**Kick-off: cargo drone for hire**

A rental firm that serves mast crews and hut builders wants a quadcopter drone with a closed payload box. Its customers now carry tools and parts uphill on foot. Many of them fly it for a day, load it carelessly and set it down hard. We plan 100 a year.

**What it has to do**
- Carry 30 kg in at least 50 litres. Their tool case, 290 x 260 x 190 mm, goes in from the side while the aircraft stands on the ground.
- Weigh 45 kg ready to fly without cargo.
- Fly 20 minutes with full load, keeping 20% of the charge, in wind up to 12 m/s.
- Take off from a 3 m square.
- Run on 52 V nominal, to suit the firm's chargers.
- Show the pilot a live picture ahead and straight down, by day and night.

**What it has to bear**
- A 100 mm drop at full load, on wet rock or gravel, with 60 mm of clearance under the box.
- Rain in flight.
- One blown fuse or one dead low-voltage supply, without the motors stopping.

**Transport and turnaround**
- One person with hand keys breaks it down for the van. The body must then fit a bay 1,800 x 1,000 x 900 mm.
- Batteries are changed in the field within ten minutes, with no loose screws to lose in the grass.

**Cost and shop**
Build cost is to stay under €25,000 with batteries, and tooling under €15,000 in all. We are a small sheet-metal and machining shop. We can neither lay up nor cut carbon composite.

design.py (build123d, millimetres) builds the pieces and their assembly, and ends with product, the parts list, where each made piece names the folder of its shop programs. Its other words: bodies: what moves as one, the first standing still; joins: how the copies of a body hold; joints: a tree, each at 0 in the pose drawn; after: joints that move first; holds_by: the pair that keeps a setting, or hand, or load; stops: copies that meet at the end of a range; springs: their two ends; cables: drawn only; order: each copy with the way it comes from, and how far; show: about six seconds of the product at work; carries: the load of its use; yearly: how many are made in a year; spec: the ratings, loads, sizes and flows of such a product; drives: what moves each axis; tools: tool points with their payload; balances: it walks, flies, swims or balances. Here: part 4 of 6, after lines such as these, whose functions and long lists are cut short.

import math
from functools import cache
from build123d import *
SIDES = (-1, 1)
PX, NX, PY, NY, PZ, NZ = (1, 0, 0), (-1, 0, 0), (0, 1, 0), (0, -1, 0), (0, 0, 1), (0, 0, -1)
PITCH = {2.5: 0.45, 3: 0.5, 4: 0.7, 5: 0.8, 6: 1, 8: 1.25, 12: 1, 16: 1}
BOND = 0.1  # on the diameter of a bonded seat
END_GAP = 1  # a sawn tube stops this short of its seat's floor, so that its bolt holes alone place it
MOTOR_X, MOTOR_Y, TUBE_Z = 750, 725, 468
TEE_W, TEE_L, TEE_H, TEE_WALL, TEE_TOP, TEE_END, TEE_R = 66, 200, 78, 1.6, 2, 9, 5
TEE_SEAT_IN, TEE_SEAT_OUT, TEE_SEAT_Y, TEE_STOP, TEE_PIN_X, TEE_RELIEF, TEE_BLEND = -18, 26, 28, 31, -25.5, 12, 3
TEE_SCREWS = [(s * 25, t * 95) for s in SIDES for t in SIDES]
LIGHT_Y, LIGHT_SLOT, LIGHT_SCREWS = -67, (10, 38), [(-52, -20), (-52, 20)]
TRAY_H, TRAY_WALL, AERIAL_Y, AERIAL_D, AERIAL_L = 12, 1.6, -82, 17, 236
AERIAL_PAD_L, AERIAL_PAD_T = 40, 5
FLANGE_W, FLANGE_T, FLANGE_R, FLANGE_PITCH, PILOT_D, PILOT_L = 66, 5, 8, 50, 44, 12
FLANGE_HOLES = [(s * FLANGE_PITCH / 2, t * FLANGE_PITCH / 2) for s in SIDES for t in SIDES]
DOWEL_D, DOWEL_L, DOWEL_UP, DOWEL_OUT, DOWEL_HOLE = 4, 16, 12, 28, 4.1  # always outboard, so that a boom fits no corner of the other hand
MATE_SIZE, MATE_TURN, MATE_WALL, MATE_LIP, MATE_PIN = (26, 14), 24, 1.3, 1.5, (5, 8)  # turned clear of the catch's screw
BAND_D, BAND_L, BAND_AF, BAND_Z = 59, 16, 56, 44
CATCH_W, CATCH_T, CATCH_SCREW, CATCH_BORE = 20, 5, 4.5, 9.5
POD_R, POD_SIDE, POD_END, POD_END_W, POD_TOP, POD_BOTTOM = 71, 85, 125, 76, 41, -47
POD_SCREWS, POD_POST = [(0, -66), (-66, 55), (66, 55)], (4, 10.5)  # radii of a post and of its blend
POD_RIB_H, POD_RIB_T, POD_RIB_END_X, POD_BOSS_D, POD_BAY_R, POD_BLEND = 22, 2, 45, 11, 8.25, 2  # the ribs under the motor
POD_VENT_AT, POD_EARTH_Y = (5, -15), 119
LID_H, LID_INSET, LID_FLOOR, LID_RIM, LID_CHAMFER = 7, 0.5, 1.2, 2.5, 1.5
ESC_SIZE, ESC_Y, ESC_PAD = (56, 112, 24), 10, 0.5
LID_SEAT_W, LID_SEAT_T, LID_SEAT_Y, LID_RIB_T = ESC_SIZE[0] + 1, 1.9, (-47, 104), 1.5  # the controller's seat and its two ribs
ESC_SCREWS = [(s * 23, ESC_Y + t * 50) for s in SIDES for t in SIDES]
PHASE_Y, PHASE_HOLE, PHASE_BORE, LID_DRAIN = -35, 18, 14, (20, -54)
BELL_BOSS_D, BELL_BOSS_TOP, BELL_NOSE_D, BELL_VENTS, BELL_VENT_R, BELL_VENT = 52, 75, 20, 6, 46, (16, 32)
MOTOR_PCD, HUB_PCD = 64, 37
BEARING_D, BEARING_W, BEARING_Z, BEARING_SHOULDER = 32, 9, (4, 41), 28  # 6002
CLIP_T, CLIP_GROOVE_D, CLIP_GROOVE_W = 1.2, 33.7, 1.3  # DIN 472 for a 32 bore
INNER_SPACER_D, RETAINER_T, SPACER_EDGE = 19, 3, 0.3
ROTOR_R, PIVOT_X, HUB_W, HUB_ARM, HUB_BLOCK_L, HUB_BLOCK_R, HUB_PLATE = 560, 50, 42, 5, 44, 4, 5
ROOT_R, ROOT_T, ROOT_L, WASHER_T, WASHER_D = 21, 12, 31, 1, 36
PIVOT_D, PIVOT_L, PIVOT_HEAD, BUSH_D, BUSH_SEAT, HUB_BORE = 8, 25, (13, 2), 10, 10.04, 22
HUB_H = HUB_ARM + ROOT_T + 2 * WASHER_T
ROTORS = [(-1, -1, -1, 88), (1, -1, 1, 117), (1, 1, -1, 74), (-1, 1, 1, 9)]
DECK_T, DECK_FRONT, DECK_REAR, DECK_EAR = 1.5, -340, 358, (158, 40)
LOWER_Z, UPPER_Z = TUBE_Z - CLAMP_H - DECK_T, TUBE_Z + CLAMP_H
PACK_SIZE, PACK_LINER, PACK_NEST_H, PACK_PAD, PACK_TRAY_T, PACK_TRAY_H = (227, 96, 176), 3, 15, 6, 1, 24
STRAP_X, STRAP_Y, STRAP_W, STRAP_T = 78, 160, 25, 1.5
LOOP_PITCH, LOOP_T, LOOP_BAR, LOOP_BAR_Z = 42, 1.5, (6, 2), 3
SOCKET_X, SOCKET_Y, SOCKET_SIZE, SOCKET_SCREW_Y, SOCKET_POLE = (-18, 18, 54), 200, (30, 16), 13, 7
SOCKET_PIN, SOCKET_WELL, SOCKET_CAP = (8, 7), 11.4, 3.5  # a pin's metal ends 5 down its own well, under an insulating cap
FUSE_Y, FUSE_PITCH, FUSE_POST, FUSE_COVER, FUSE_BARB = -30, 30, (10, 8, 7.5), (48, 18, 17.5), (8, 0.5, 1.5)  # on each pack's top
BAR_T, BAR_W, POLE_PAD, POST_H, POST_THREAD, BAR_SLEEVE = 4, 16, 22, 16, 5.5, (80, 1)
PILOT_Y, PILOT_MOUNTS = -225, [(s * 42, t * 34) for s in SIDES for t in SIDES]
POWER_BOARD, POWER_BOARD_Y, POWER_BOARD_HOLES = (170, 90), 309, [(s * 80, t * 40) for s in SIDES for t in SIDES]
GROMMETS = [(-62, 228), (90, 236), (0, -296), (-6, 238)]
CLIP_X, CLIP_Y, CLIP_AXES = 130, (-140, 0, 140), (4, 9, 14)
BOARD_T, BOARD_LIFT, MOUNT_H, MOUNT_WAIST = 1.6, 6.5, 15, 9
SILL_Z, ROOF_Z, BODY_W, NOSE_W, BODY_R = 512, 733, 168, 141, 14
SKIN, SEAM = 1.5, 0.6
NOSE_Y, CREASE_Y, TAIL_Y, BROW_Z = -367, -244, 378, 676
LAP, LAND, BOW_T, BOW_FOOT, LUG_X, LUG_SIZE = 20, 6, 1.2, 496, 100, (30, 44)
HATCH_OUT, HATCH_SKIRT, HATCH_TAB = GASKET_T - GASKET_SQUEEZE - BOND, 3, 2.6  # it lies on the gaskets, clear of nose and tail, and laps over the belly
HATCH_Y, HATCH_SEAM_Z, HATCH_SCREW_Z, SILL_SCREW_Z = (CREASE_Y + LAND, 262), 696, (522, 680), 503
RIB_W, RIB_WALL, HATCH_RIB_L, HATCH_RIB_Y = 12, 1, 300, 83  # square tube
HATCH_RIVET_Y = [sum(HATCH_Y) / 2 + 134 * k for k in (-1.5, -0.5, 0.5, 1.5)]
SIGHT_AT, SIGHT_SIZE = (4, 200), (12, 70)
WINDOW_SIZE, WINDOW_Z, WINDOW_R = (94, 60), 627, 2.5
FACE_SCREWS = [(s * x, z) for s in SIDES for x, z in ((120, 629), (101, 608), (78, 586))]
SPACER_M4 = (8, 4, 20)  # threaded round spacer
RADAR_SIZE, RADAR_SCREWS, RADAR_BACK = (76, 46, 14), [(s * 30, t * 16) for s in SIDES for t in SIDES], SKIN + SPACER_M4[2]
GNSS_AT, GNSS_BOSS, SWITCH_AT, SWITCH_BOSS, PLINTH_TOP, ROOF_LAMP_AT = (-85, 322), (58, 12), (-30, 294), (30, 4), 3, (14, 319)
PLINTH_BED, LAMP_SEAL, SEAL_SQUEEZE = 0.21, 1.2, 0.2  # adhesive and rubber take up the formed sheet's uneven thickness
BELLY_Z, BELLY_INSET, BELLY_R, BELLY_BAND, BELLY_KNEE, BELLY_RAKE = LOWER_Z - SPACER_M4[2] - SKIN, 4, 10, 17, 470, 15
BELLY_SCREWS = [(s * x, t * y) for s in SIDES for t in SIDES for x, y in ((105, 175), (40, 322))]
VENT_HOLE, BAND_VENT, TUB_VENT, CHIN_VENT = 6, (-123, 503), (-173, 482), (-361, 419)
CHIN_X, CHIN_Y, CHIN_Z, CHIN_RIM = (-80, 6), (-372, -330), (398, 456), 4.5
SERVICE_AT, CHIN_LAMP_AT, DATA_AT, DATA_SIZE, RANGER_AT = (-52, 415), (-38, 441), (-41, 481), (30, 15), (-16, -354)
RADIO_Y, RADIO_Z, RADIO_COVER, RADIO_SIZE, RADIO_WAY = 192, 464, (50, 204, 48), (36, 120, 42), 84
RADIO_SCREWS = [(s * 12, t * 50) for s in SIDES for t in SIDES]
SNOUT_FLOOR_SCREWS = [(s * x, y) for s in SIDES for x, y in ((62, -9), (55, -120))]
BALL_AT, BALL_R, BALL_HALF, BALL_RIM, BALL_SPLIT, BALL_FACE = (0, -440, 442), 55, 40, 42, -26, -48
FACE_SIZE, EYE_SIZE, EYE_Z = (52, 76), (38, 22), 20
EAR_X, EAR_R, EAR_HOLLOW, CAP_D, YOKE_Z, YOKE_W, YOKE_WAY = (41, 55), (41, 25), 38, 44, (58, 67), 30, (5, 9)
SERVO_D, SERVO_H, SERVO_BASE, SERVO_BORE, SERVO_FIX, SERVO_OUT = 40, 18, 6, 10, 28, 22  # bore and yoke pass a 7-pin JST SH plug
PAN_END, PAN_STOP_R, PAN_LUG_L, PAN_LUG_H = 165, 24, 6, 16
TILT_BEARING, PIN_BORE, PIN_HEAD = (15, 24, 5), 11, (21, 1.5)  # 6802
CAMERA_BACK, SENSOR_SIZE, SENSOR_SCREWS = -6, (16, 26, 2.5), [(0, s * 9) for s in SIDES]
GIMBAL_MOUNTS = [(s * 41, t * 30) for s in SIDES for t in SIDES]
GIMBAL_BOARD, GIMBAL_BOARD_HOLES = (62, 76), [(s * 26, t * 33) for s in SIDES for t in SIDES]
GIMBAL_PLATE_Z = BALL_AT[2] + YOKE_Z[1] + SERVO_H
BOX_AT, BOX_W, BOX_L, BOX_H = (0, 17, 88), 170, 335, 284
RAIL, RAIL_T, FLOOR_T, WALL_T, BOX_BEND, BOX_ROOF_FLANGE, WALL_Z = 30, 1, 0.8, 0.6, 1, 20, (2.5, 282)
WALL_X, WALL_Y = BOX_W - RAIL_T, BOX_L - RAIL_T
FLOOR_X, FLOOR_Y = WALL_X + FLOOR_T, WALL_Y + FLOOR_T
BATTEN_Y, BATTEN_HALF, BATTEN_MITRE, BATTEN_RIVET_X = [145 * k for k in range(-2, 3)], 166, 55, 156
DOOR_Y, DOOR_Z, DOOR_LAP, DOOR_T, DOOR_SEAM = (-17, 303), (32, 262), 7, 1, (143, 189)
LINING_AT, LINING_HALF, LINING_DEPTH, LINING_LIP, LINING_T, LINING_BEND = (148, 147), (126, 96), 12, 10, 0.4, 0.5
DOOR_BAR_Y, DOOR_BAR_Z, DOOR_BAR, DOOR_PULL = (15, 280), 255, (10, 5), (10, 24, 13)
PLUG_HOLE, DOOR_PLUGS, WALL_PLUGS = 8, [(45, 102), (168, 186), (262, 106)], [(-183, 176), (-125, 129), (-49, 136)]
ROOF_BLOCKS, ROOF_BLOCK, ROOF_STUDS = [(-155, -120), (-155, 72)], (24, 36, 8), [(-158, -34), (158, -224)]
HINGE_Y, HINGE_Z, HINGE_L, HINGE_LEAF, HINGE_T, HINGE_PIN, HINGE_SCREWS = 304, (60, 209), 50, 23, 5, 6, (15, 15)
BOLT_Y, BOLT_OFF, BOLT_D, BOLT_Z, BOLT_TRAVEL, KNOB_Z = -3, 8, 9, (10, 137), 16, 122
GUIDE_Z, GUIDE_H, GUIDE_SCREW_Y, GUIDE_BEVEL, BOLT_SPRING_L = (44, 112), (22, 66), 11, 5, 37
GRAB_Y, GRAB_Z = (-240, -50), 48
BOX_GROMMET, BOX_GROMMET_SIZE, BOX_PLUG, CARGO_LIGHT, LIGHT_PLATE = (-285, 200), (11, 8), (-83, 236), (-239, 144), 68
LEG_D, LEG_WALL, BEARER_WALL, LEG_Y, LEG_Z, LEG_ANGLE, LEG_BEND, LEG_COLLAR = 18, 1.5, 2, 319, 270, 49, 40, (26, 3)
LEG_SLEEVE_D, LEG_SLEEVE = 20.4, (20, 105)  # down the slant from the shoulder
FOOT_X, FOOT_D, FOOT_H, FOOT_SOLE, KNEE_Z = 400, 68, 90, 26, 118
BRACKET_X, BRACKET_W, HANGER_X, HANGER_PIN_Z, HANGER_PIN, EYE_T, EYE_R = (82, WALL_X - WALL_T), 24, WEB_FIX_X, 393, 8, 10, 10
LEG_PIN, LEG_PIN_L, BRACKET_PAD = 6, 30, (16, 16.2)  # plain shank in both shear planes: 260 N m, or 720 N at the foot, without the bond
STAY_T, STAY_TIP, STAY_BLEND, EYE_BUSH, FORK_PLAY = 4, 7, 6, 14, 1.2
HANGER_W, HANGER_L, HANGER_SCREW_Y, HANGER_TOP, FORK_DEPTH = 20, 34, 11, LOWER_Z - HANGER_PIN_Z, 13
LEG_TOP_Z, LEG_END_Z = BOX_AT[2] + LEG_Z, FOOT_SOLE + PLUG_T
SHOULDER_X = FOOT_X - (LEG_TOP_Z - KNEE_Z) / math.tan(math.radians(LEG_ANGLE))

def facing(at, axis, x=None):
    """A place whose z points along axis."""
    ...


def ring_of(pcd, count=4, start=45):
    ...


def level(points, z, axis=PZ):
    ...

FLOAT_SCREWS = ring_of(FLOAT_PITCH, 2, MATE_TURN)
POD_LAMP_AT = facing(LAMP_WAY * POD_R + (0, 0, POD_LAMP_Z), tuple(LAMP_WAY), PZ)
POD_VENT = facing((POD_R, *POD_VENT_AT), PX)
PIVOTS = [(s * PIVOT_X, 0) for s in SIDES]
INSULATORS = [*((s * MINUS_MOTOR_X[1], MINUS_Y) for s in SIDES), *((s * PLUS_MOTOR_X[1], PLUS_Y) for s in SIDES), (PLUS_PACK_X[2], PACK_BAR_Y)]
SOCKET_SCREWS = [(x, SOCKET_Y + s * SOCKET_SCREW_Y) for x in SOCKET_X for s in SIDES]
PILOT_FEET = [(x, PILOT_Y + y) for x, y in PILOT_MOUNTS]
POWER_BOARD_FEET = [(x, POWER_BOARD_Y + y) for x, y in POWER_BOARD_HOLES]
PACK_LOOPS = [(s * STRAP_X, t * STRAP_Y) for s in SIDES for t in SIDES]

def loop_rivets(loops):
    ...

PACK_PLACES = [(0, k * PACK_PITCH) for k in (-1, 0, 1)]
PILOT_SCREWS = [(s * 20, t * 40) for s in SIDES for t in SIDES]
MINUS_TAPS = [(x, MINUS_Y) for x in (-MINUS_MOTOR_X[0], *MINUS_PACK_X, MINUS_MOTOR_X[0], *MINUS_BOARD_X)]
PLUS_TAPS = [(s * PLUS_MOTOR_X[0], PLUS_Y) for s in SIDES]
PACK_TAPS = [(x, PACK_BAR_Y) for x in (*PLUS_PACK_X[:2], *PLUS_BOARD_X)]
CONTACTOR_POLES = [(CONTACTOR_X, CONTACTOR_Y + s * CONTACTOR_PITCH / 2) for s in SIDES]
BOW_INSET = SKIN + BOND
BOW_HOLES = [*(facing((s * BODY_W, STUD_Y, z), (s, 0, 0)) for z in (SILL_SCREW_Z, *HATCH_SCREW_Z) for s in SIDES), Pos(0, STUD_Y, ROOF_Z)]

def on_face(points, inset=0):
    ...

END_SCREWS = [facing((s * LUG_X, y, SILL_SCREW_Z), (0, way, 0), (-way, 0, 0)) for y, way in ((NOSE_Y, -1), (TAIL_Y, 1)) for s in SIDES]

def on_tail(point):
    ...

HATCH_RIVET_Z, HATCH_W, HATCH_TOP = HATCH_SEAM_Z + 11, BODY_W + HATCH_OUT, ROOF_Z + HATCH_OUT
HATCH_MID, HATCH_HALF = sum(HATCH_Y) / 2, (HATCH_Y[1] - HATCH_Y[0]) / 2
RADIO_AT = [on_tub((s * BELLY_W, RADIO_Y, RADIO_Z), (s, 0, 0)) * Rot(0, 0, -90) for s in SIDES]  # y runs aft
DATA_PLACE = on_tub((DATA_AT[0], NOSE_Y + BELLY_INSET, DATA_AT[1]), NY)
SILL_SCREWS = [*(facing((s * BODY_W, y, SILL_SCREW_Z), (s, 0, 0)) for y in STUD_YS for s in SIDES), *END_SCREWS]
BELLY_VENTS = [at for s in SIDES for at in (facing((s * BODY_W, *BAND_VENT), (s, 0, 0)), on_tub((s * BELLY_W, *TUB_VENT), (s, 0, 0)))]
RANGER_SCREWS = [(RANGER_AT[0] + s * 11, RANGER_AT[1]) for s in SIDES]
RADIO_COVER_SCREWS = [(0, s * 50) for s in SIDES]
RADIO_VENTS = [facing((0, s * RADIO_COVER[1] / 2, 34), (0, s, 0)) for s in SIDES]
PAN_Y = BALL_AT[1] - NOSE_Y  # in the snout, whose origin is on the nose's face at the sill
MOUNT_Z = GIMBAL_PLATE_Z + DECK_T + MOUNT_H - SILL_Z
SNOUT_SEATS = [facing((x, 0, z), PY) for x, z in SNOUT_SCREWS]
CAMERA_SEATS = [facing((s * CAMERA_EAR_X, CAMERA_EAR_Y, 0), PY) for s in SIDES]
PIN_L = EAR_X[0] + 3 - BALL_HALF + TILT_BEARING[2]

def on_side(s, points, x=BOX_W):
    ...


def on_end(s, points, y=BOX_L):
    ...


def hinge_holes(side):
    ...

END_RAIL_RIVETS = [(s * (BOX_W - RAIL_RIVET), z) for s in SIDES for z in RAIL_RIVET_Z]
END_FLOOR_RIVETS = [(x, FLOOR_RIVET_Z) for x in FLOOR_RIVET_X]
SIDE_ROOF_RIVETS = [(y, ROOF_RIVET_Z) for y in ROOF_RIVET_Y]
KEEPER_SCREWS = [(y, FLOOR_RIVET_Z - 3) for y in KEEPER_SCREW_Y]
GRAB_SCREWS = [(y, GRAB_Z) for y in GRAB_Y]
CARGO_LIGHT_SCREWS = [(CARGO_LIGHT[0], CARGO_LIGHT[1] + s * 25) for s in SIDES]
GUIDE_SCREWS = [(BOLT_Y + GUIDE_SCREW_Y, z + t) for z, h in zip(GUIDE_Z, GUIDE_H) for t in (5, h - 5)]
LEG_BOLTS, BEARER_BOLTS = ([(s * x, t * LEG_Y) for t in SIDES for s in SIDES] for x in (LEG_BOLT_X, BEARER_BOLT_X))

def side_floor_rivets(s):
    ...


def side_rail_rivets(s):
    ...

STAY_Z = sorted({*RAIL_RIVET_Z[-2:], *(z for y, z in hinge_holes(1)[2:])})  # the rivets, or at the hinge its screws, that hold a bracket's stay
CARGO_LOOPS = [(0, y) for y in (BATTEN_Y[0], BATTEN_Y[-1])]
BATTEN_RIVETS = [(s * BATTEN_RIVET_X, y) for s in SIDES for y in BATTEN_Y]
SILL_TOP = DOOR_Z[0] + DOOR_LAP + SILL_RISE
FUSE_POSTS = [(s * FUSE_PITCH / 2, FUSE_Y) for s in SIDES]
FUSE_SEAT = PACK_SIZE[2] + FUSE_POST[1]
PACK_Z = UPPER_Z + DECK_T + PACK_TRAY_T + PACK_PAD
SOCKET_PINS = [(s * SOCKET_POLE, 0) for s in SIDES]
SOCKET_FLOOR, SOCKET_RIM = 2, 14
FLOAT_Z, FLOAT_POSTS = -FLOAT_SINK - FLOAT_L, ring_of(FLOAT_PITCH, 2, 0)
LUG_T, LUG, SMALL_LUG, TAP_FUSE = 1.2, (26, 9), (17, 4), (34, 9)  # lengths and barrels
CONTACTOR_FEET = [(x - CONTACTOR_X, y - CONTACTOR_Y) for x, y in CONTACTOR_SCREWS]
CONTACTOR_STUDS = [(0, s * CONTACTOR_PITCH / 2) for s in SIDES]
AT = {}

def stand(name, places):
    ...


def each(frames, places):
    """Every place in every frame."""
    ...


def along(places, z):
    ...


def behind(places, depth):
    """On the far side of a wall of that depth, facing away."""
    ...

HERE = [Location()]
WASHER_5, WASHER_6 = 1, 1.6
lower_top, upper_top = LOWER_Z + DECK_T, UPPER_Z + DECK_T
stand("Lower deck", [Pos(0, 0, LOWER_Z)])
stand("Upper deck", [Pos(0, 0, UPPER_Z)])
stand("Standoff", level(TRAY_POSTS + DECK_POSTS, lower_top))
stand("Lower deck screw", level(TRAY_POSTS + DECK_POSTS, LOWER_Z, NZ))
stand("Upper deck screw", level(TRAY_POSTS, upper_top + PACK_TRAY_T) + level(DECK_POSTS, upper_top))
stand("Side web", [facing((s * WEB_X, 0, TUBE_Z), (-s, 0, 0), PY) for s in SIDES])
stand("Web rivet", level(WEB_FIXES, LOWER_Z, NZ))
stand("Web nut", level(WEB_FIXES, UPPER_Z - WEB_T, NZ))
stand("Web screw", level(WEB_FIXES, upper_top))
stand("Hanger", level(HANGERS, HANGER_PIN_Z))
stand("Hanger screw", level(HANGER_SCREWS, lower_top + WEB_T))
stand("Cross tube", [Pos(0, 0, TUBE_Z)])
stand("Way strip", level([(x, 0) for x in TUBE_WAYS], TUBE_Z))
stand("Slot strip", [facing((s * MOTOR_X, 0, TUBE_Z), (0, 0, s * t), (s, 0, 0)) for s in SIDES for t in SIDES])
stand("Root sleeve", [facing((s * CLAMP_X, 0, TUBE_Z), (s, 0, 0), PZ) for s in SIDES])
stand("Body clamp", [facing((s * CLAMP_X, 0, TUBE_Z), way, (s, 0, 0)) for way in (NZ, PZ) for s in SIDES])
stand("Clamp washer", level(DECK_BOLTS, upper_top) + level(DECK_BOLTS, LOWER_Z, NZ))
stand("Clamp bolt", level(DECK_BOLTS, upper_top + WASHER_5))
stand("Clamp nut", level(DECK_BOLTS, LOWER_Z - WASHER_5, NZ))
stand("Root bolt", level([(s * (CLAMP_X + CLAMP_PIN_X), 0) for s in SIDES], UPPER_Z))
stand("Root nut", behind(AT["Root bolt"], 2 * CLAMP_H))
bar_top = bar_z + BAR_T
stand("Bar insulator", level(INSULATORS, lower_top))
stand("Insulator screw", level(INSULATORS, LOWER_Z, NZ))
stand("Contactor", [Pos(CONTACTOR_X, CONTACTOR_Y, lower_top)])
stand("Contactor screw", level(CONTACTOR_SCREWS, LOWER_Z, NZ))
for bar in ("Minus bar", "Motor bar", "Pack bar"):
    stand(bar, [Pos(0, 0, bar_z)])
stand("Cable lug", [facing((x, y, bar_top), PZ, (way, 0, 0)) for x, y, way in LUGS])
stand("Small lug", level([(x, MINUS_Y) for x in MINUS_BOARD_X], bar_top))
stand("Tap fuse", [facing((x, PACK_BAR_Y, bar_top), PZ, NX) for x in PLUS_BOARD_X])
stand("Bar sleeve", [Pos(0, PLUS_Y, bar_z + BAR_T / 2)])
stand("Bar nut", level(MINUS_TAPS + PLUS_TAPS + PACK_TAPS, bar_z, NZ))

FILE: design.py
stand("Terminal screw", level(MINUS_TAPS + PLUS_TAPS + PACK_TAPS + INSULATORS, bar_top + LUG_T))
stand("Pole screw", level(CONTACTOR_POLES, bar_top))

# upper deck
stand("Pack socket", level([(x, SOCKET_Y) for x in SOCKET_X], UPPER_Z))
stand("Pack plug", AT["Pack socket"])
stand("Contact cap", each(AT["Pack socket"], level(SOCKET_PINS, SOCKET_FLOOR + SOCKET_PIN[1])))
stand("Socket screw", level(SOCKET_SCREWS, upper_top))
stand("Deck grommet", level(GROMMETS, upper_top))
stand("Cable clip", level([(s * CLIP_X, y) for s in SIDES for y in CLIP_Y], upper_top))
stand("Power board", [Pos(0, POWER_BOARD_Y, upper_top + BOARD_LIFT)])
stand("Pilot mount", level(PILOT_FEET, upper_top))
stand("Mount nut", level(PILOT_FEET, UPPER_Z, NZ))
pilot_tray = stand("Pilot tray", [Pos(0, PILOT_Y, upper_top + MOUNT_H)])
stand("Flight controller", along(pilot_tray, DECK_T))
stand("Pilot screw", each(pilot_tray, level(PILOT_SCREWS, 0, NZ)))
stand("Pack tray", [Pos(0, 0, upper_top)])
stand("Pack pad", [Pos(0, 0, upper_top + PACK_TRAY_T)])
stand("Pack nest", [Pos(0, 0, PACK_Z)])
packs = stand("Pack", level(PACK_PLACES, PACK_Z))
stand("Fuse", each(packs, [facing((0, FUSE_Y, FUSE_SEAT), PZ, PY)]))
stand("Fuse screw", each(packs, level(FUSE_POSTS, FUSE_SEAT + LUG_T)))
stand("Fuse cover", each(packs, [Pos(0, FUSE_Y, PACK_SIZE[2])]))
stand("Pack strap", [Pos(s * STRAP_X, 0, upper_top) for s in SIDES])
stand("Deck loop", level(PACK_LOOPS, upper_top))
stand("Deck loop rivet", level(loop_rivets(PACK_LOOPS), upper_top + LOOP_T))

# T-fittings and booms
tees = stand("T fitting", [facing((s * MOTOR_X, 0, TUBE_Z), PZ, (s, 0, 0)) for s in SIDES])
stand("Tee pin", each(tees, level([(TEE_PIN_X, 0)], TEE_H / 2)))
stand("Tube collar", each(tees, [facing((-TEE_W / 2, 0, 0), NX)]))
stand("Position light", tees)
stand("Light screw", each(tees, [facing((TEE_W / 2, y, z), PX) for y, z in LIGHT_SCREWS]))
trays = stand("Aerial tray", [Pos(s * MOTOR_X, 0, TUBE_Z - TEE_H / 2 - TRAY_H) for s in SIDES])
stand("Tray screw", each(trays, level(TEE_SCREWS, 5, NZ)))
stand("Aerial", each(trays, [Pos(0, AERIAL_Y)]))
stand("Aerial nut", along(AT["Aerial"], AERIAL_PAD_T))
roots = [facing((sx * MOTOR_X, sy * TEE_L / 2, TUBE_Z), (0, sy, 0), PZ) for sx, sy, _, _ in ROTORS]
tips = [facing((sx * MOTOR_X, sy * (MOTOR_Y - POD_END), TUBE_Z), (0, -sy, 0), PZ) for sx, sy, _, _ in ROTORS]
couplings = stand("Boom coupling", roots + tips)
stand("Boom", along(roots, FLANGE_T + END_GAP))
stand("Tip lug", tips)
stand("Flange screw", each(couplings, level(FLANGE_HOLES, FLANGE_T)))
dowel_sides = [-hand for _, _, hand, _ in ROTORS] + [hand for _, _, hand, _ in ROTORS]
stand("Boom dowel", [at * Pos(DOWEL_UP, side * DOWEL_OUT, FLANGE_T - DOWEL_L) for at, side in zip(couplings, dowel_sides)])
stand("Connector holder", along(roots, -PILOT_L))
stand("Boom plug", stand("Boom socket", each(roots, [Rot(0, 0, MATE_TURN)])))
stand("Float screw", each(roots, level(FLOAT_SCREWS, FLOAT_Z)))
catches = stand("Boom catch", [facing(at.position, PZ, (sy, 0, 0)) for at, (_, sy, _, _) in zip(roots, ROTORS)])
stand("Catch screw", each(catches, [Pos(0, -CATCH_SCREW, TEE_H / 2 + CATCH_T)]))
stand("Boom bolt", each(couplings, [facing((BAND_AF / 2, 0, BAND_Z), PX)]))
stand("Boom nut", each(couplings, [facing((-BAND_AF / 2, 0, BAND_Z), NX)]))

# pods, motors and propellers
pods = [facing((sx * MOTOR_X, sy * MOTOR_Y, TUBE_Z), PZ, (-sy, 0, 0)) for sx, sy, _, _ in ROTORS]
HANDS = [hand for _, _, hand, _ in ROTORS]
stand("Pod CW", [at for at, hand in zip(pods, HANDS) if hand > 0])
stand("Pod CCW", [at for at, hand in zip(pods, HANDS) if hand < 0])
stand("Pod lamp", each(pods, [POD_LAMP_AT]))
stand("Pod vent", each(pods, [POD_VENT]))
stand("Earth screw", each(pods, [Pos(0, POD_EARTH_Y, POD_TOP)]))
lids = stand("Pod lid", along(pods, POD_BOTTOM - LID_H))
stand("Lid screw", each(lids, level(POD_SCREWS, 0, NZ)))
stand("Thermal pad", along(lids, LID_SEAT_T))
stand("Motor controller", along(lids, LID_SEAT_T + ESC_PAD))
stand("Controller screw", each(lids, level(ESC_SCREWS, 0, NZ)))
motors = stand("Motor base", along(pods, POD_TOP))
stand("Motor screw", each(motors, level(ring_of(MOTOR_PCD), -POD_RIB_H, NZ)))
stand("Phase grommet", each(motors, [Pos(0, PHASE_Y)]))
stand("Stator stack", motors)
stand("Stator winding", motors)
stand("Motor bearing outer", each(motors, [Pos(0, 0, z) for z in BEARING_Z]))
stand("Motor bearing inner", AT["Motor bearing outer"])
stand("Outer spacer", along(motors, BEARING_Z[0] + BEARING_W))
stand("Inner spacer", AT["Outer spacer"])
stand("Circlip", along(motors, BEARING_Z[0] - CLIP_T))
rotors = stand("Bell", [Pos(sx * MOTOR_X, sy * MOTOR_Y, TUBE_Z + POD_TOP) * Rot(0, 0, angle) for sx, sy, _, angle in ROTORS])
stand("Magnet ring", rotors)
stand("Motor shaft", rotors)
stand("Shaft retainer", along(rotors, BEARING_Z[0] - RETAINER_T))
stand("Shaft screw", behind(AT["Shaft retainer"], 0))  # carries the thrust, but no torque beyond the bearings' drag
hubs = stand("Hub", along(rotors, BELL_BOSS_TOP))
stand("Hub plate", along(hubs, HUB_H))
stand("Hub screw", each(hubs, level(ring_of(HUB_PCD), HUB_H + HUB_PLATE)))
stand("Pivot screw", each(hubs, level(PIVOTS, HUB_H + HUB_PLATE - PIVOT_L)))  # its ground shoulder runs through plate and arm
stand("Pivot washer", each(hubs, level(PIVOTS, 0, NZ)))
stand("Pivot nut", along(AT["Pivot washer"], WASHER_6))  # sets the blade's friction
blades = each(hubs, [Rot(0, 0, a) * Pos(PIVOT_X, 0, HUB_ARM + WASHER_T + ROOT_T / 2) for a in (0, 180)])
stand("Blade CW", [at for k, at in enumerate(blades) if HANDS[k // 2] > 0])
stand("Blade CCW", [at for k, at in enumerate(blades) if HANDS[k // 2] < 0])
stand("Blade bush", along(blades, -ROOT_T / 2))
stand("Blade washer", each(blades, [Pos(0, 0, -ROOT_T / 2 - WASHER_T), Pos(0, 0, ROOT_T / 2)]))

# belly
for name in ("Belly", "Chin", "Nose", "Tail", "Hatch roof"):
    stand(name, HERE)
stand("Belly spacer", level(BELLY_SCREWS, LOWER_Z, NZ))
stand("Spacer screw", level(BELLY_SCREWS, lower_top))
stand("Belly screw", level(BELLY_SCREWS, BELLY_Z, NZ))
stand("Service socket", [facing((SERVICE_AT[0], CHIN_Y[0] + SKIN, SERVICE_AT[1]), NY)])
stand("Socket nut", along(AT["Service socket"], SKIN))
stand("Data socket", [DATA_PLACE])
stand("Data socket nut", behind([DATA_PLACE], SKIN))
stand("Rangefinder", level([RANGER_AT], CHIN_Z[0] + SKIN))
stand("Chin screw", level(RANGER_SCREWS, CHIN_Z[0], NZ))
stand("Signal lamp", [facing((CHIN_LAMP_AT[0], CHIN_Y[0], CHIN_LAMP_AT[1]), NY)])
stand("Radio", RADIO_AT)
stand("Radio cover", RADIO_AT)
stand("Radio screw", each(RADIO_AT, level(RADIO_SCREWS, -SKIN, NZ)))
stand("Radio cover screw", each(RADIO_AT, level(RADIO_COVER_SCREWS, RADIO_COVER[2])))
stand("Vent plug", [facing((CHIN_X[0], *CHIN_VENT), NX), *BELLY_VENTS, *each(RADIO_AT, RADIO_VENTS)])

# canopy
bows = stand("Hatch bow", [Pos(0, HATCH_Y[0]), Pos(0, HATCH_Y[1]) * Rot(0, 0, 180)])
stand("Bow clinch nut", behind(each(bows, BOW_HOLES[:2]), BOW_INSET + BOW_T))
stand("Nose plate", on_face([(0, 0)], BOW_INSET + BOW_T))
stand("Sill lug", along(END_SCREWS[2:], -BOW_INSET - BOW_T))
stand("Lug clinch nut", behind(END_SCREWS, BOW_INSET + BOW_T))
stand("Hatch rib", level([(0, HATCH_MID + s * HATCH_RIB_Y) for s in SIDES], HATCH_TOP - BOW_INSET - RIB_W / 2))
stand("Sill screw", SILL_SCREWS)
stand("Hatch gasket", bows)
stand("Hatch receptacle", behind(each(bows, BOW_HOLES[2:]), BOW_INSET + BOW_T))
stand("Hatch screw", along(each(bows, BOW_HOLES[2:]), HATCH_OUT))
stand("Hatch side", [facing((s * HATCH_W, HATCH_MID, 0), PZ, (s, 0, 0)) for s in SIDES])
stand("Hatch rivet", [facing((s * HATCH_W, y, HATCH_RIVET_Z), (s, 0, 0)) for s in SIDES for y in HATCH_RIVET_Y])
stand("Sight glass", [Pos(*SIGHT_AT, HATCH_TOP - SKIN - 2) * Rot(0, 0, 90)])
stand("Nose window", on_face([(0, WINDOW_Z)], SKIN + 2))
stand("Radar spacer", behind(on_face(FACE_SCREWS), SKIN))
stand("Radar bracket", on_face([(0, 0)], RADAR_BACK + 1.5))
stand("Radar", on_face([(0, WINDOW_Z)], RADAR_BACK))
stand("Radar screw", each(AT["Radar"], level(RADAR_SCREWS, -1.5, NZ)))
stand("Bracket screw", behind(on_face(FACE_SCREWS), RADAR_BACK + 1.5))
stand("Face screw", on_face(FACE_SCREWS))
stand("GNSS antenna", along(stand("Antenna plinth", along([Pos(on_tail(GNSS_AT).position)], PLINTH_BED)), GNSS_BOSS[1]))
stand("Antenna nut", behind(AT["GNSS antenna"], PLINTH_TOP))
stand("Arming switch", along(stand("Switch plinth", along([Pos(on_tail(SWITCH_AT).position)], PLINTH_BED)), SWITCH_BOSS[1]))
stand("Switch nut", behind(AT["Arming switch"], PLINTH_TOP))
stand("Roof lamp", along(stand("Lamp seal", [on_tail(ROOF_LAMP_AT)]), LAMP_SEAL - SEAL_SQUEEZE))
stand("Lamp nut", behind(AT["Signal lamp"] + AT["Lamp seal"], SKIN))

# snout and gimbal
snout = stand("Snout", [Pos(0, NOSE_Y, SILL_Z)])
stand("Snout floor", snout)
stand("Snout insert", each(snout, SNOUT_SEATS + level([(x, PAN_Y + y) for x, y in GIMBAL_MOUNTS], MOUNT_Z, NZ)))
stand("Snout screw", along(AT["Snout insert"][:4], BOW_INSET + BOW_T))
stand("Gimbal mount", AT["Snout insert"][4:])
stand("Floor insert", each(snout, level(SNOUT_FLOOR_SCREWS, 2, NZ)))
stand("Snout floor screw", along(AT["Floor insert"], 2))
plate = stand("Gimbal plate", [Pos(*BALL_AT[:2], GIMBAL_PLATE_Z)])
stand("Mount screw", each(pilot_tray, level(PILOT_MOUNTS, DECK_T)) + each(plate, level(GIMBAL_MOUNTS, 0, NZ)))
stand("Gimbal board", along(plate, DECK_T + BOARD_LIFT))
stand("Pan stop", each(plate, level([(0, PAN_STOP_R)], DECK_T, NZ)))
stand("Board standoff", level(POWER_BOARD_FEET, UPPER_Z) + each(plate, level(GIMBAL_BOARD_HOLES, 0)))
stand("Board screw", along(AT["Board standoff"], DECK_T + BOARD_LIFT + BOARD_T))
ball = stand("Yoke", [Pos(*BALL_AT)])
for name in ("Ball shell", "Ball face", "Camera"):
    stand(name, ball)
servos = stand("Gimbal motor stator", behind(plate, 0) + each(ball, [facing((-EAR_X[0], 0, 0), PX)]))
stand("Gimbal motor rotor", servos)
stand("Stator screw", each(servos[:1], level(ring_of(SERVO_FIX), -DECK_T, NZ)))
stand("Ear screw", each(servos[1:], level(ring_of(SERVO_FIX), -3, NZ)))
stand("Yoke screw", each(servos[:1], level(ring_of(SERVO_OUT), SERVO_H + YOKE_Z[1] - YOKE_Z[0] - 2.5)))
stand("Ball screw", each(servos[1:], level(ring_of(SERVO_OUT), SERVO_H + 2.5)))
stand("Tilt bearing outer", each(ball, [facing((BALL_HALF - TILT_BEARING[2], 0, 0), PX)]))
stand("Tilt bearing inner", AT["Tilt bearing outer"])
stand("Tilt pin", each(ball, [facing((EAR_X[0] + 3, 0, 0), PX)]))
stand("Pin sleeve", along(AT["Tilt pin"], -PIN_L))
stand("Ear cap", each(ball, [facing((s * (EAR_X[1] - 2), 0, 0), (s, 0, 0)) for s in SIDES]))
stand("Camera window", each(ball, [facing((0, BALL_FACE + 2, EYE_Z), NY)]))
stand("Thermal window", each(ball, [facing((0, BALL_FACE + 2, -EYE_Z), NY)]))
stand("Camera insert", each(ball, CAMERA_SEATS))
stand("Camera screw", along(AT["Camera insert"], 2))
stand("Camera sensor", each(ball, [facing((0, CAMERA_BACK, 0), PY)]))
stand("Sensor screw", each(AT["Camera sensor"], level(SENSOR_SCREWS, SENSOR_SIZE[2])))

# box and legs
box = stand("Box floor", [Pos(*BOX_AT)])
stand("Floor batten", each(box, level([(0, y) for y in BATTEN_Y], -RIB_W / 2)))
stand("Batten rivet", each(box, level(BATTEN_RIVETS, FLOOR_T)))
stand("Cargo loop", each(box, level(CARGO_LOOPS, FLOOR_T)))
stand("Cargo loop rivet", each(box, level(loop_rivets(CARGO_LOOPS), FLOOR_T + LOOP_T)))
stand("Cargo strap", along(box, FLOOR_T))
stand("Box roof", each(box, [facing((0, 0, BOX_H), NZ)]))
stand("Roof block", each(box, level(ROOF_BLOCKS, BOX_H)))
stand("Stud nut", behind(stand("Roof stud", each(box, level(ROOF_STUDS, BOX_H))), WALL_T))
stand("Front wall", each(box, [facing((0, WALL_T - WALL_Y, 0), NY)]))
stand("Rear wall", each(box, [facing((0, WALL_Y, 0), NY)]))
stand("Plain wall", each(box, [facing((WALL_X - WALL_T, 0, 0), PX)]))
stand("Door trim", stand("Door wall", each(box, [facing((-WALL_X, 0, 0), PX)])))
stand("Light plate", along(AT["Door wall"], -WALL_T))
stand("Door sill", each(box, [facing((WALL_T + BOND + RIB_W / 2 - WALL_X, sum(DOOR_Y) / 2, SILL_TOP - RIB_W / 2), PZ, PY)]))
stand("Door", each(box, [facing((-BOX_W, 0, 0), PX)]))
stand("Door lining", each(box, [facing((DOOR_T + LINING_DEPTH - BOX_W, *LINING_AT), NX)]))
stand("Door bar", each(box, on_side(-1, [(DOOR_BAR_Y[0], DOOR_BAR_Z)])))
stand("Door plug", each(box, on_side(-1, DOOR_PLUGS)))
stand("Wall plug", each(box, on_side(-1, WALL_PLUGS, WALL_X)))
stand("Left rail", each(box, [Rot(0, 0, a) * Pos(-BOX_W, -BOX_L) for a in (0, 180)]))
stand("Right rail", each(box, [Pos(BOX_W, -BOX_L) * Rot(0, 0, 90)]))
stand("Hinge rail", each(box, [Pos(-BOX_W, BOX_L) * Rot(0, 0, -90)]))
stand("Rail rivet", each(box, [at for s in SIDES for at in on_side(s, [(y, z) for y, z in side_rail_rivets(s) if z not in STAY_Z]) + on_end(s, END_RAIL_RIVETS)]))

stand("Stay rivet", each(box, [at for s in SIDES for at in on_side(s, [(y, z) for y, z in side_rail_rivets(s) if z in STAY_Z])]))
stand("Floor rivet", each(box, [at for s in SIDES for at in on_side(s, side_floor_rivets(s), FLOOR_X) + on_end(s, END_FLOOR_RIVETS, FLOOR_Y)]))
stand("Roof rivet", each(box, [at for s in SIDES for at in on_side(s, SIDE_ROOF_RIVETS, WALL_X + WALL_T)]))
hinges = stand("Hinge fixed leaf", each(box, [facing((-BOX_W, HINGE_Y, z), NX, NY) for z in HINGE_Z]))
stand("Hinge moving leaf", hinges)
inside = lambda points, depth: behind(each(box, on_side(-1, points)), depth)
stand("Hinge screw", inside(hinge_holes(1)[:2], RAIL_T + WALL_T) + inside(hinge_holes(-1), DOOR_T))
stand("Stay screw", inside(hinge_holes(1)[2:], RAIL_T + WALL_T + STAY_T))
bolt_line = lambda z: each(box, [Pos(-BOX_W - BOLT_OFF, BOLT_Y, z)])
stand("Bolt guide", bolt_line(GUIDE_Z[0]))
stand("Bolt housing", bolt_line(GUIDE_Z[1]))
stand("Door bolt", bolt_line(BOLT_Z[0]))
stand("Bolt spring", bolt_line(BOLT_Z[1]))
stand("Bolt knob", each(bolt_line(KNOB_Z), [facing((-BOLT_D / 2, 0, 0), NX)]))
stand("Guide screw", inside(GUIDE_SCREWS, DOOR_T))
stand("Bolt keeper", each(box, [Pos(-FLOOR_X, 0)]))
stand("Grab rail", each(box, [facing((-WALL_X, GRAB_Y[0], GRAB_Z), NX, PY)]))
stand("Keeper insert", inside(KEEPER_SCREWS, RAIL_T - FLOOR_T))
stand("Grab insert", inside(GRAB_SCREWS, RAIL_T))
stand("Fitting screw", inside(KEEPER_SCREWS, RAIL_T) + inside(GRAB_SCREWS, RAIL_T + WALL_T))
stand("Cargo light", each(box, [facing((WALL_T - WALL_X, *CARGO_LIGHT), PX)]))
stand("Cargo light screw", each(box, on_side(-1, CARGO_LIGHT_SCREWS, WALL_X + WALL_T)))
stand("Box grommet", each(box, on_side(-1, [BOX_GROMMET], WALL_X)))
stand("Blind grommet", each(box, on_end(-1, [BOX_PLUG], WALL_Y)))
legs = stand("Leg", [facing((0, BOX_AT[1] + t * LEG_Y, 0), PZ, (s, 0, 0)) for t in SIDES for s in SIDES])
stand("Leg bracket", along(legs, LEG_TOP_Z))
stand("Eye bush", each(legs, [facing((HANGER_X - EYE_T / 2, 0, HANGER_PIN_Z), PX)]))  # takes up the play of the four hangers' places
stand("Leg collar", each(legs, [facing((BOX_W, 0, LEG_TOP_Z), PX)]))
stand("Leg sleeve", along(each(legs, [Pos(SHOULDER_X, 0, LEG_TOP_Z) * Rot(0, 90 + LEG_ANGLE, 0)]), LEG_SLEEVE[0]))
stand("Bearer", AT["Leg bracket"][1::2])
stand("Foot", each(legs, [Pos(FOOT_X, 0)]))
stand("Tube plug", along(AT["Foot"], FOOT_SOLE))
stand("Leg bolt", each(box, level(LEG_BOLTS, BOX_H - LEG_PIN_L)))
stand("Leg washer", each(box, level(LEG_BOLTS, LEG_Z - BRACKET_PAD[1], NZ)))
stand("Bearer bolt", each(box, level(BEARER_BOLTS, BOX_H)))
stand("Bearer nut", each(box, level(BEARER_BOLTS, LEG_Z - BRACKET_W / 2, NZ)))
stand("Leg nut", along(AT["Leg washer"], WASHER_5))
stand("Hanger pin", each(legs, [facing((HANGER_X - HANGER_W / 2, 0, HANGER_PIN_Z), PX)]))
stand("Pin washer", behind(AT["Hanger pin"], 0))
stand("Pin nut", along(AT["Pin washer"], WASHER_6))


# ---------------------------------------------------------------- pieces

AL5, AL6, AL63, AL7 = "aluminium 5052-H32", "aluminium 6061-T6", "aluminium 6063-T6", "aluminium 7075-T6"
STEEL = "alloy steel 42CrMo4"
BLUE, BOOM_BLUE, GREY, BLACK_PAINT, BLADE_GREY = "#6684a0 paint", "#2f3f4f paint", "#a2a3a5 paint", "#171718 paint", "#55565a paint"
BLACK, CARBON, SLATE, SLATE_PAINT = "#141415 anodised", "#1f2022 anodised", "#35485a anodised", "#35485a paint"


def made(folder, material, finish):
    return {"folder": folder, "material": material, "finish": finish}


def unit(name, material, finish, grams, **more):
    return {"bought": name, "material": material, "finish": finish, "grams": grams, **more}


def thread(m, start, end, male=False):
    return {"male": male, "d": m, "pitch": PITCH[m], "from": start, "to": end}


def stud(m, z0, z1):
    return thread(m, (0, 0, z0), (0, 0, z1), True)


def tapped(m, points, z0, z1):
    return [thread(m, (x, y, z0), (x, y, z1)) for x, y in points]


def leaf_threads(side):
    return tapped(4, [(side * HINGE_SCREWS[0], t * HINGE_SCREWS[1]) for t in SIDES], 0, HINGE_T)


def rivet(length, material="aluminium AlMg3.5", finish="aluminium", grams=0.58):
    return unit(f"dome-head blind rivet 4 x {length}, ISO {15977 if finish == 'aluminium' else 15983}", material, finish, grams, set=True)


MOTOR_SET = "frameless outrunner motor set 137 x 20, 36 slots, 42 poles, 80 KV, 60 V, 12.7 N m, 17.9 N m at 150 A"
PACK = "lithium battery pack 14S 51.8 V 40 Ah with protection board, thermistor, handle and covered MIDI fuse bay"
PACK_PAIR = "touch-safe keyed anti-spark connector pair with two signal pins, 100 V 150 A, 300 A peak"
BOOM_PAIR = "blind-mating drawer connector pair with guide shroud, floating socket and three signal pins, 100 V 90 A, 180 A peak"
HATCH_FASTENER = "captive quarter-turn fastener 4.4 x 14, head 13, spring-ejected, with sealed closed-end floating press-in receptacle"
EDGE_STRIP = "nylon edge grommet strip for a 1.6 to 2 mm wall, cut to length"
BREATHER = "snap-in breather plug for a 6 mm hole, 1.5 mm panel"
LOOP = "footman loop for 25 mm webbing, holes 42 apart"

# Every screw without a lock nut is set with thread locker, which isn't drawn
PIECES = {
    "Lower deck": made("lower_deck", AL7, CARBON),
    "Upper deck": made("upper_deck", AL7, CARBON),
    "Side web": made("side_web", AL5, CARBON),
    "Web rivet": rivet(6),
    "Web nut": {"bought": "CLINCH M3"},
    "Web screw": {"bought": "ISO7380 M3x6", "finish": "stainless steel"},
    "Standoff": made("standoff", AL6, "red anodised"),
    "Lower deck screw": {"bought": "ISO7380 M4x10", "finish": "stainless steel"},
    "Upper deck screw": {"bought": "ISO7380 M4x10", "finish": "stainless steel"},
    "Belly spacer": unit("aluminium round spacer M4 x 20, threaded, outside 8", "aluminium", "aluminium", 2, threads=tapped(4, [(0, 0)], 0, SPACER_M4[2])),
    "Spacer screw": {"bought": "ISO7380 M4x8", "finish": "stainless steel"},
    "Hanger": made("hanger", AL6, BLACK),
    "Hanger screw": {"bought": "ISO7380 M5x12", "finish": "stainless steel"},
    "Cross tube": made("cross_tube", AL7, CARBON),
    "Way strip": unit(EDGE_STRIP, "polyamide", "white plastic", 0.2),
    "Slot strip": unit(EDGE_STRIP, "polyamide", "white plastic", 0.2),
    "Tube collar": made("tube_collar", AL6, BLACK),
    "Root sleeve": made("root_sleeve", AL6, BLACK),
    "Body clamp": made("body_clamp", AL6, SLATE),
    "Clamp washer": {"bought": "ISO7089 M5", "finish": "stainless steel"},
    "Clamp bolt": {"bought": "ISO4762 M5x90", "finish": "stainless steel"},
    "Clamp nut": {"bought": "ISO10511 M5", "finish": "stainless steel"},
    "Root bolt": {"bought": "ISO4762 M6x80", "finish": "stainless steel"},
    "Root nut": {"bought": "ISO10511 M6", "finish": "stainless steel"},
    "Bar insulator": unit("standoff insulator M5 x 16, 600 V", "glass-filled polyester", "#b5261e plastic", 8, threads=tapped(5, [(0, 0)], 0, POST_THREAD) + tapped(5, [(0, 0)], POST_H, POST_H - POST_THREAD)),
    "Insulator screw": {"bought": "ISO7380 M5x6", "finish": "stainless steel"},
    "Contactor": unit("solid-state contactor 100 V 400 A, 800 A for 10 s, with surge clamp, pre-charge and current output, two 18 to 75 V enable inputs", "potted aluminium case", "black plastic", 260,
                      threads=[*tapped(4, CONTACTOR_FEET, 0, 8), *tapped(8, CONTACTOR_STUDS, POST_H, POST_H - 12)]),
    "Contactor screw": {"bought": "ISO7380 M4x8", "finish": "stainless steel"},
    "Pole screw": {"bought": "ISO4762 M8x14", "finish": "stainless steel"},
    "Minus bar": made("minus_bar", "copper", "copper"),
    "Motor bar": made("motor_bar", "copper", "copper"),
    "Bar sleeve": unit("adhesive-lined busbar heat-shrink sleeve 30/12, cut to length", "polyolefin", "#b5261e plastic", 3.5, flexible=True),
    "Pack bar": made("pack_bar", "copper", "copper"),
    "Fuse": unit("bolt-down MIDI fuse 150 A 70 V", "tinned copper in polyamide", "#e07b1a plastic", 5),
    "Tap fuse": unit("ring terminal M5 with in-line fuse 3 A 125 V and 0.33 mm2 lead", "tinned copper in polyamide", "#b5261e plastic", 6),
    "Bar nut": {"bought": "CLINCH M5"},
    "Cable lug": unit("crimp ring terminal M5, 10 mm2", "tinned copper", "tin", 4),
    "Small lug": unit("insulated crimp ring terminal M5, 0.25 to 0.75 mm2", "tinned copper", "tin", 0.9),
    "Terminal screw": {"bought": "ISO7380 M5x10", "finish": "stainless steel"},
    "Fuse screw": {"bought": "ISO7380 M5x8", "finish": "stainless steel"},
    "Pack socket": unit(PACK_PAIR, "polyamide with gilt contacts", "#e8a91c plastic", 21, threads=tapped(3, [(0, s * SOCKET_SCREW_Y) for s in SIDES], 0, -6)),
    "Pack plug": unit(PACK_PAIR, "polyamide with gilt contacts", "#e8a91c plastic", 21),
    "Contact cap": unit(PACK_PAIR, "polyamide", "black plastic", 0.2),
    "Socket screw": {"bought": "ISO7380 M3x6", "finish": "stainless steel"},
    "Cable clip": unit("self-adhesive cable clip for three 4 mm cables", "polyamide", "black plastic", 1.1),
    "Deck grommet": unit("rubber grommet for a 20 mm hole, 20 x 15, 1.5 mm panel", "rubber", "black rubber", 1.8, flexible=True),
    "Power board": made("power_board", "FR4", "green"),
    "Board standoff": {"bought": "STANDOFF M3x8"},
    "Board screw": {"bought": "ISO7380 M3x6", "finish": "stainless steel"},
    # 0.12 kg on four of these swings at 16 Hz, half the slowest rotor speed in flight
    "Pilot mount": unit("waisted silicone gel mount 15 x 15 M4, 0.3 N/mm, stud 10 mm and tapped hole", "steel plates on gel", "black", 6, threads=[stud(4, 0, -10), *tapped(4, [(0, 0)], MOUNT_H, MOUNT_H - 4)]),
    "Mount nut": {"bought": "ISO10511 M4", "finish": "stainless steel"},
    "Mount screw": {"bought": "ISO7380 M4x5", "finish": "stainless steel"},
    "Pilot tray": made("pilot_tray", AL7, CARBON),
    "Flight controller": unit("flight controller with three inertial sensors, barometer, two CAN ports, and supply and throttle outputs on each of two plugs, 5 V 2.5 W", "aluminium case", "#e8731c anodised", 75, threads=tapped(3, PILOT_SCREWS, 0, 6)),
    "Pilot screw": {"bought": "ISO7380 M3x6", "finish": "stainless steel"},
    "Pack tray": made("pack_tray", AL5, CARBON),
    "Pack pad": made("pack_pad", "foam", "dark grey foam"),
    "Pack nest": made("pack_nest", "foam", "dark grey foam"),
    "Pack": unit(PACK, "pouch cells in shrink sleeve", "#2456b0 plastic", 6900, threads=tapped(5, FUSE_POSTS, FUSE_SEAT, FUSE_SEAT - FUSE_POST[2])),
    "Fuse cover": unit(PACK, "polycarbonate", "black plastic", 2.5),
    "Pack strap": unit("webbing strap 25 x 1200 with cam buckle", "polyester webbing", "black fabric", 44, flexible=True),
    "Deck loop": unit(LOOP, "stainless steel 304", "stainless steel", 5),
    "Deck loop rivet": rivet(8),
    "T fitting": made("t_fitting", AL6, SLATE),
    "Tee pin": {"bought": "ISO10642 M6x75", "finish": "blackened steel"},
    "Position light": unit("LED position light 12 V 1 W", "polycarbonate", "black plastic", 10, threads=[thread(3, (TEE_W / 2 - TEE_WALL, y, z), (TEE_W / 2 - TEE_WALL - 7, y, z)) for y, z in LIGHT_SCREWS]),
    "Light screw": {"bought": "ISO7380 M3x8", "finish": "blackened steel"},
    "Aerial tray": made("aerial_tray", "PA12", BLACK_PAINT),
    "Tray screw": {"bought": "ISO4762 M3x12", "finish": "blackened steel"},
    "Aerial": unit("glass-fibre dipole antenna 17 x 236, M8 bulkhead stud, 50 ohm", "glass-fibre shell", "black plastic", 40, threads=[stud(8, 0, 9)]),
    "Aerial nut": {"bought": "ISO4035 M8"},
    "Boom": made("boom", AL7, BOOM_BLUE),
    "Boom coupling": made("boom_coupling", AL7, SLATE),
    "Tip lug": made("tip_lug", "PA12", SLATE_PAINT),
    "Flange screw": {"bought": "ISO4762 M6x14", "finish": "blackened steel"},
    "Boom dowel": {"bought": "ISO2338 4x16"},
    "Connector holder": made("connector_holder", "PA12", "white plastic"),
    "Boom socket": unit(BOOM_PAIR, "polyamide with gilt contacts", "#e8a91c plastic", 14, threads=tapped(3, FLOAT_POSTS, FLOAT_Z, FLOAT_Z - 8.5)),
    "Float screw": unit("shoulder screw 4 x 6, M3, 12.9", "alloy steel 12.9", "blackened steel", 1.7, threads=[stud(3, 0, -7)]),
    "Boom plug": unit(BOOM_PAIR, "polyamide with gilt contacts", "#e8a91c plastic", 12),
    "Boom catch": made("boom_catch", "PA12", SLATE_PAINT),
    "Catch screw": {"bought": "ISO7380 M4x12", "finish": "stainless steel"},
    "Boom bolt": {"bought": "ISO4762 M5x65", "finish": "stainless steel"},
    "Boom nut": {"bought": "ISO10511 M5", "finish": "stainless steel"},
    "Pod CW": made("pod_cw", AL6, BLACK),
    "Pod CCW": made("pod_ccw", AL6, BLACK),
    "Pod lamp": unit("sealed LED status lamp for a 20 mm hole, 12 V 0.5 W", "polycarbonate", "black plastic", 6),
    "Pod vent": unit(BREATHER, "TPE", "black plastic", 0.3, flexible=True),
    "Earth screw": {"bought": "ISO7380 M3x6", "finish": "stainless steel"},
    "Pod lid": made("pod_lid", AL6, "#2e2f31 anodised"),
    "Lid screw": {"bought": "ISO7380 M3x14", "finish": "blackened steel"},
    "Thermal pad": made("thermal_pad", "silicone", "grey rubber"),
    "Motor controller": unit("potted brushless motor controller 14S, 80 V 150 A, sensorless, PWM input and telemetry output", "aluminium case", "#3a3d42 anodised", 200, threads=tapped(3, ESC_SCREWS, 0, 8)),
    "Controller screw": {"bought": "ISO7380 M3x8", "finish": "blackened steel"},
    "Motor base": made("motor_base", AL6, BLACK),
    "Motor screw": {"bought": "ISO4762 M6x35", "finish": "blackened steel"},
    "Phase grommet": unit("push-in rubber grommet for an 18 mm hole, 18 x 14, 1.5 mm panel", "rubber", "black rubber", 1.3, flexible=True),
    "Stator stack": unit(MOTOR_SET, "laminated silicon steel", "steel", 600),
    "Stator winding": unit(MOTOR_SET, "copper, varnished", "copper", 382),
    "Magnet ring": unit(MOTOR_SET, "steel ring with neodymium magnets", BLACK_PAINT, 393, inside="nickel"),
    "Motor bearing outer": {"bought": "BEARING 6002"},
    "Motor bearing inner": {"bought": "BEARING 6002"},
    "Outer spacer": made("outer_spacer", AL6, "aluminium"),
    "Inner spacer": made("inner_spacer", AL6, "aluminium"),
    "Circlip": unit("bore circlip DIN 472 32 x 1.2, groove 33.7 x 1.3", "spring steel", "blackened spring steel", 2.3, flexible=True),
    "Bell": made("bell", AL6, BLACK),
    "Motor shaft": made("motor_shaft", STEEL, "blackened steel"),
    "Shaft retainer": made("shaft_retainer", "stainless steel 303", "stainless steel"),
    "Shaft screw": {"bought": "ISO4762 M6x16", "finish": "blackened steel"},
    "Hub": made("hub", AL7, BLACK),
    "Hub plate": made("hub_plate", AL7, BLACK),
    "Hub screw": {"bought": "ISO4762 M8x35", "finish": "blackened steel"},
    "Pivot screw": unit("low-head shoulder screw 8 x 25, M6, 12.9", "alloy steel 12.9", "blackened steel", 13.5, threads=[stud(6, 0, -9.5)]),
    "Pivot washer": {"bought": "ISO7089 M8", "finish": "blackened steel"},
    "Pivot nut": {"bought": "ISO10511 M6", "finish": "blackened steel"},
    "Blade CW": unit("folding propeller blade 44 x 15, clockwise, 3,400 rpm", "carbon-epoxy", BLADE_GREY, 190),
    "Blade CCW": unit("folding propeller blade 44 x 15, anticlockwise, 3,400 rpm", "carbon-epoxy", BLADE_GREY, 190),
    "Blade bush": unit("wrapped composite bush 8 x 10 x 12", "steel with bronze and PTFE lining", "steel", 2.5),
    "Blade washer": made("blade_washer", "PTFE", "#303030 plastic"),
    "Belly": made("belly", "ABS", "black plastic"),
    "Chin": made("chin", "PA12", BLACK_PAINT),
    "Vent plug": unit(BREATHER, "TPE", "#b4b6b8 plastic", 0.3, flexible=True),
    "Belly screw": {"bought": "ISO7380 M4x8", "finish": "blackened steel"},
    "Service socket": unit("round magnetic service socket 16 mm for a flat plug, rear mounting, 4 contacts, 24 V 2 A", "zinc alloy, nickel plated", "nickel", 12, threads=[stud(16, 0, 11.5)]),
    "Socket nut": unit("panel nut M16 x 1", "brass, nickel plated", "nickel", 1.4, threads=tapped(16, [(0, 0)], 0, 2)),
    "Data socket": unit("sealed USB panel socket, 5 V", "zinc alloy, nickel plated", "nickel", 9, threads=[stud(12, 0, -12)]),
    "Data socket nut": unit("panel nut M12 x 1", "brass, nickel plated", "nickel", 2, threads=tapped(12, [(0, 0)], 0, 3)),
    "Rangefinder": unit("laser rangefinder 100 m, serial, 5 V 0.5 W", "polycarbonate", "black plastic", 12, threads=tapped(3, [(x - RANGER_AT[0], 0) for x, y in RANGER_SCREWS], 0, 8)),
    "Chin screw": {"bought": "ISO7380 M3x6", "finish": "blackened steel"},
    "Signal lamp": unit("LED signal lamp 8 mm, red, 5 V 0.1 W", "polycarbonate", "#d01818 plastic", 3, threads=[stud(8, 0, -12)]),
    "Lamp seal": unit("rubber sealing washer 8 x 11 x 1.2", "rubber EPDM", "black rubber", 0.1),
    "Roof lamp": unit("LED signal lamp 8 mm, smoked, 2 V 10 mA", "polycarbonate", "black plastic", 3, threads=[stud(8, 0, -12)]),
    "Lamp nut": {"bought": "ISO4035 M8"},
    "Radio": unit("data and video radio, serial and Ethernet, 12 V 6 W", "aluminium case", "aluminium", 95, threads=[*tapped(3, RADIO_SCREWS, 0, 8), *tapped(3, RADIO_COVER_SCREWS, RADIO_SIZE[2], RADIO_SIZE[2] - 8)]),
    "Radio cover": made("radio_cover", "PA12", "#44586b paint"),
    "Radio screw": {"bought": "ISO7380 M3x8", "finish": "stainless steel"},
    "Radio cover screw": {"bought": "ISO7380 M3x12", "finish": "blackened steel"},
    "Nose": made("nose", "ABS", BLUE),
    "Tail": made("tail", "ABS", BLUE),
    "Antenna plinth": made("antenna_plinth", "PA12", BLUE),
    "Switch plinth": made("switch_plinth", "PA12", BLUE),
    "Hatch bow": made("hatch_bow", AL5, BLUE),
    "Hatch gasket": unit("self-adhesive closed-cell EPDM foam tape 6 x 3, cut to length", "foam", "black foam", 2),
    "Nose plate": made("nose_plate", AL6, "aluminium"),
    "Hatch rib": made("hatch_rib", AL63, "aluminium"),
    "Sill lug": made("sill_lug", AL5, "aluminium"),
    "Hatch roof": made("hatch_roof", "ABS", BLUE),
    "Hatch side": made("hatch_side", "ABS", BLUE),
    "Sill screw": {"bought": "ISO7380 M4x6", "finish": "stainless steel"},
    "Bow clinch nut": {"bought": "CLINCH M4"},
    "Lug clinch nut": {"bought": "CLINCH M4"},
    "Hatch screw": unit(HATCH_FASTENER, "steel, zinc plated", BLUE, 2.8),
    "Hatch receptacle": unit(HATCH_FASTENER, "steel, zinc plated", "zinc steel", 2.8),
    "Hatch rivet": rivet(6),
    "Sight glass": made("sight_glass", "acrylic", "clear"),
    "Nose window": made("nose_window", "acrylic", "#141517 plastic"),
    "Radar bracket": made("radar_bracket", AL5, BLACK),
    "Radar": unit("obstacle radar 77 GHz, serial, 5 V 2 W", "polycarbonate", "black plastic", 60, threads=tapped(3, RADAR_SCREWS, 0, 8)),
    "Radar screw": {"bought": "ISO7380 M3x8", "finish": "stainless steel"},

    "Radar spacer": unit("aluminium round spacer M4 x 20, threaded, outside 8", "aluminium", "aluminium", 2, threads=tapped(4, [(0, 0)], 0, SPACER_M4[2])),
    "Bracket screw": {"bought": "ISO7380 M4x8", "finish": "stainless steel"},
    "Face screw": {"bought": "ISO7380 M4x8", "finish": "stainless steel"},
    "GNSS antenna": unit("helical satellite receiver with compass, CAN, 5 V 0.6 W", "polycarbonate", "black plastic", 45, threads=[stud(12, 0, -10)]),
    "Antenna nut": unit("panel nut M12 x 1", "brass, nickel plated", "nickel", 2, threads=tapped(12, [(0, 0)], 0, 3)),
    "Arming switch": unit("sealed panel push button 16 mm, two poles, latching, raised, 125 V 1 A", "stainless steel 304", "blackened steel", 16, threads=[stud(16, 0, -15)]),
    "Switch nut": unit("panel nut M16 x 1", "brass, nickel plated", "nickel", 1.4, threads=tapped(16, [(0, 0)], 0, 2)),
    "Snout": made("snout", "PA12", BLUE),
    "Snout floor": made("snout_floor", "ABS", "black plastic"),
    "Snout insert": {"bought": "INSERT M4x8"},
    "Snout screw": {"bought": "ISO7380 M4x8", "finish": "stainless steel"},
    "Gimbal mount": unit("soft silicone buffer mount 15 x 15 M4, 2 N/mm, stud 10 mm and tapped hole", "steel plates on gel", "black", 7.6, threads=[stud(4, 0, -10), *tapped(4, [(0, 0)], MOUNT_H, MOUNT_H - 4)]),
    "Floor insert": {"bought": "INSERT M3x5"},
    "Snout floor screw": {"bought": "ISO7380 M3x8", "finish": "blackened steel"},
    "Gimbal plate": made("gimbal_plate", AL7, CARBON),
    "Pan stop": {"bought": "STANDOFF M3x8"},
    "Gimbal board": made("gimbal_board", "FR4", "black"),
    "Yoke": made("yoke", "PA12", GREY),
    "Ball shell": made("ball_shell", "PA12", GREY),
    "Ball face": made("ball_face", "PA12", GREY),
    "Camera": unit("daylight and thermal camera module, Ethernet, 12 V 3 W", "aluminium case", "black plastic", 80,
                   threads=[thread(2.5, (x, CAMERA_BACK, z), (x, CAMERA_BACK - 5, z)) for x, z in SENSOR_SCREWS]),
    "Camera sensor": unit("gimbal inertial sensor module, three gyros and three accelerometers, I2C, 3.3 V 10 mW", "potted board", "black plastic", 2),
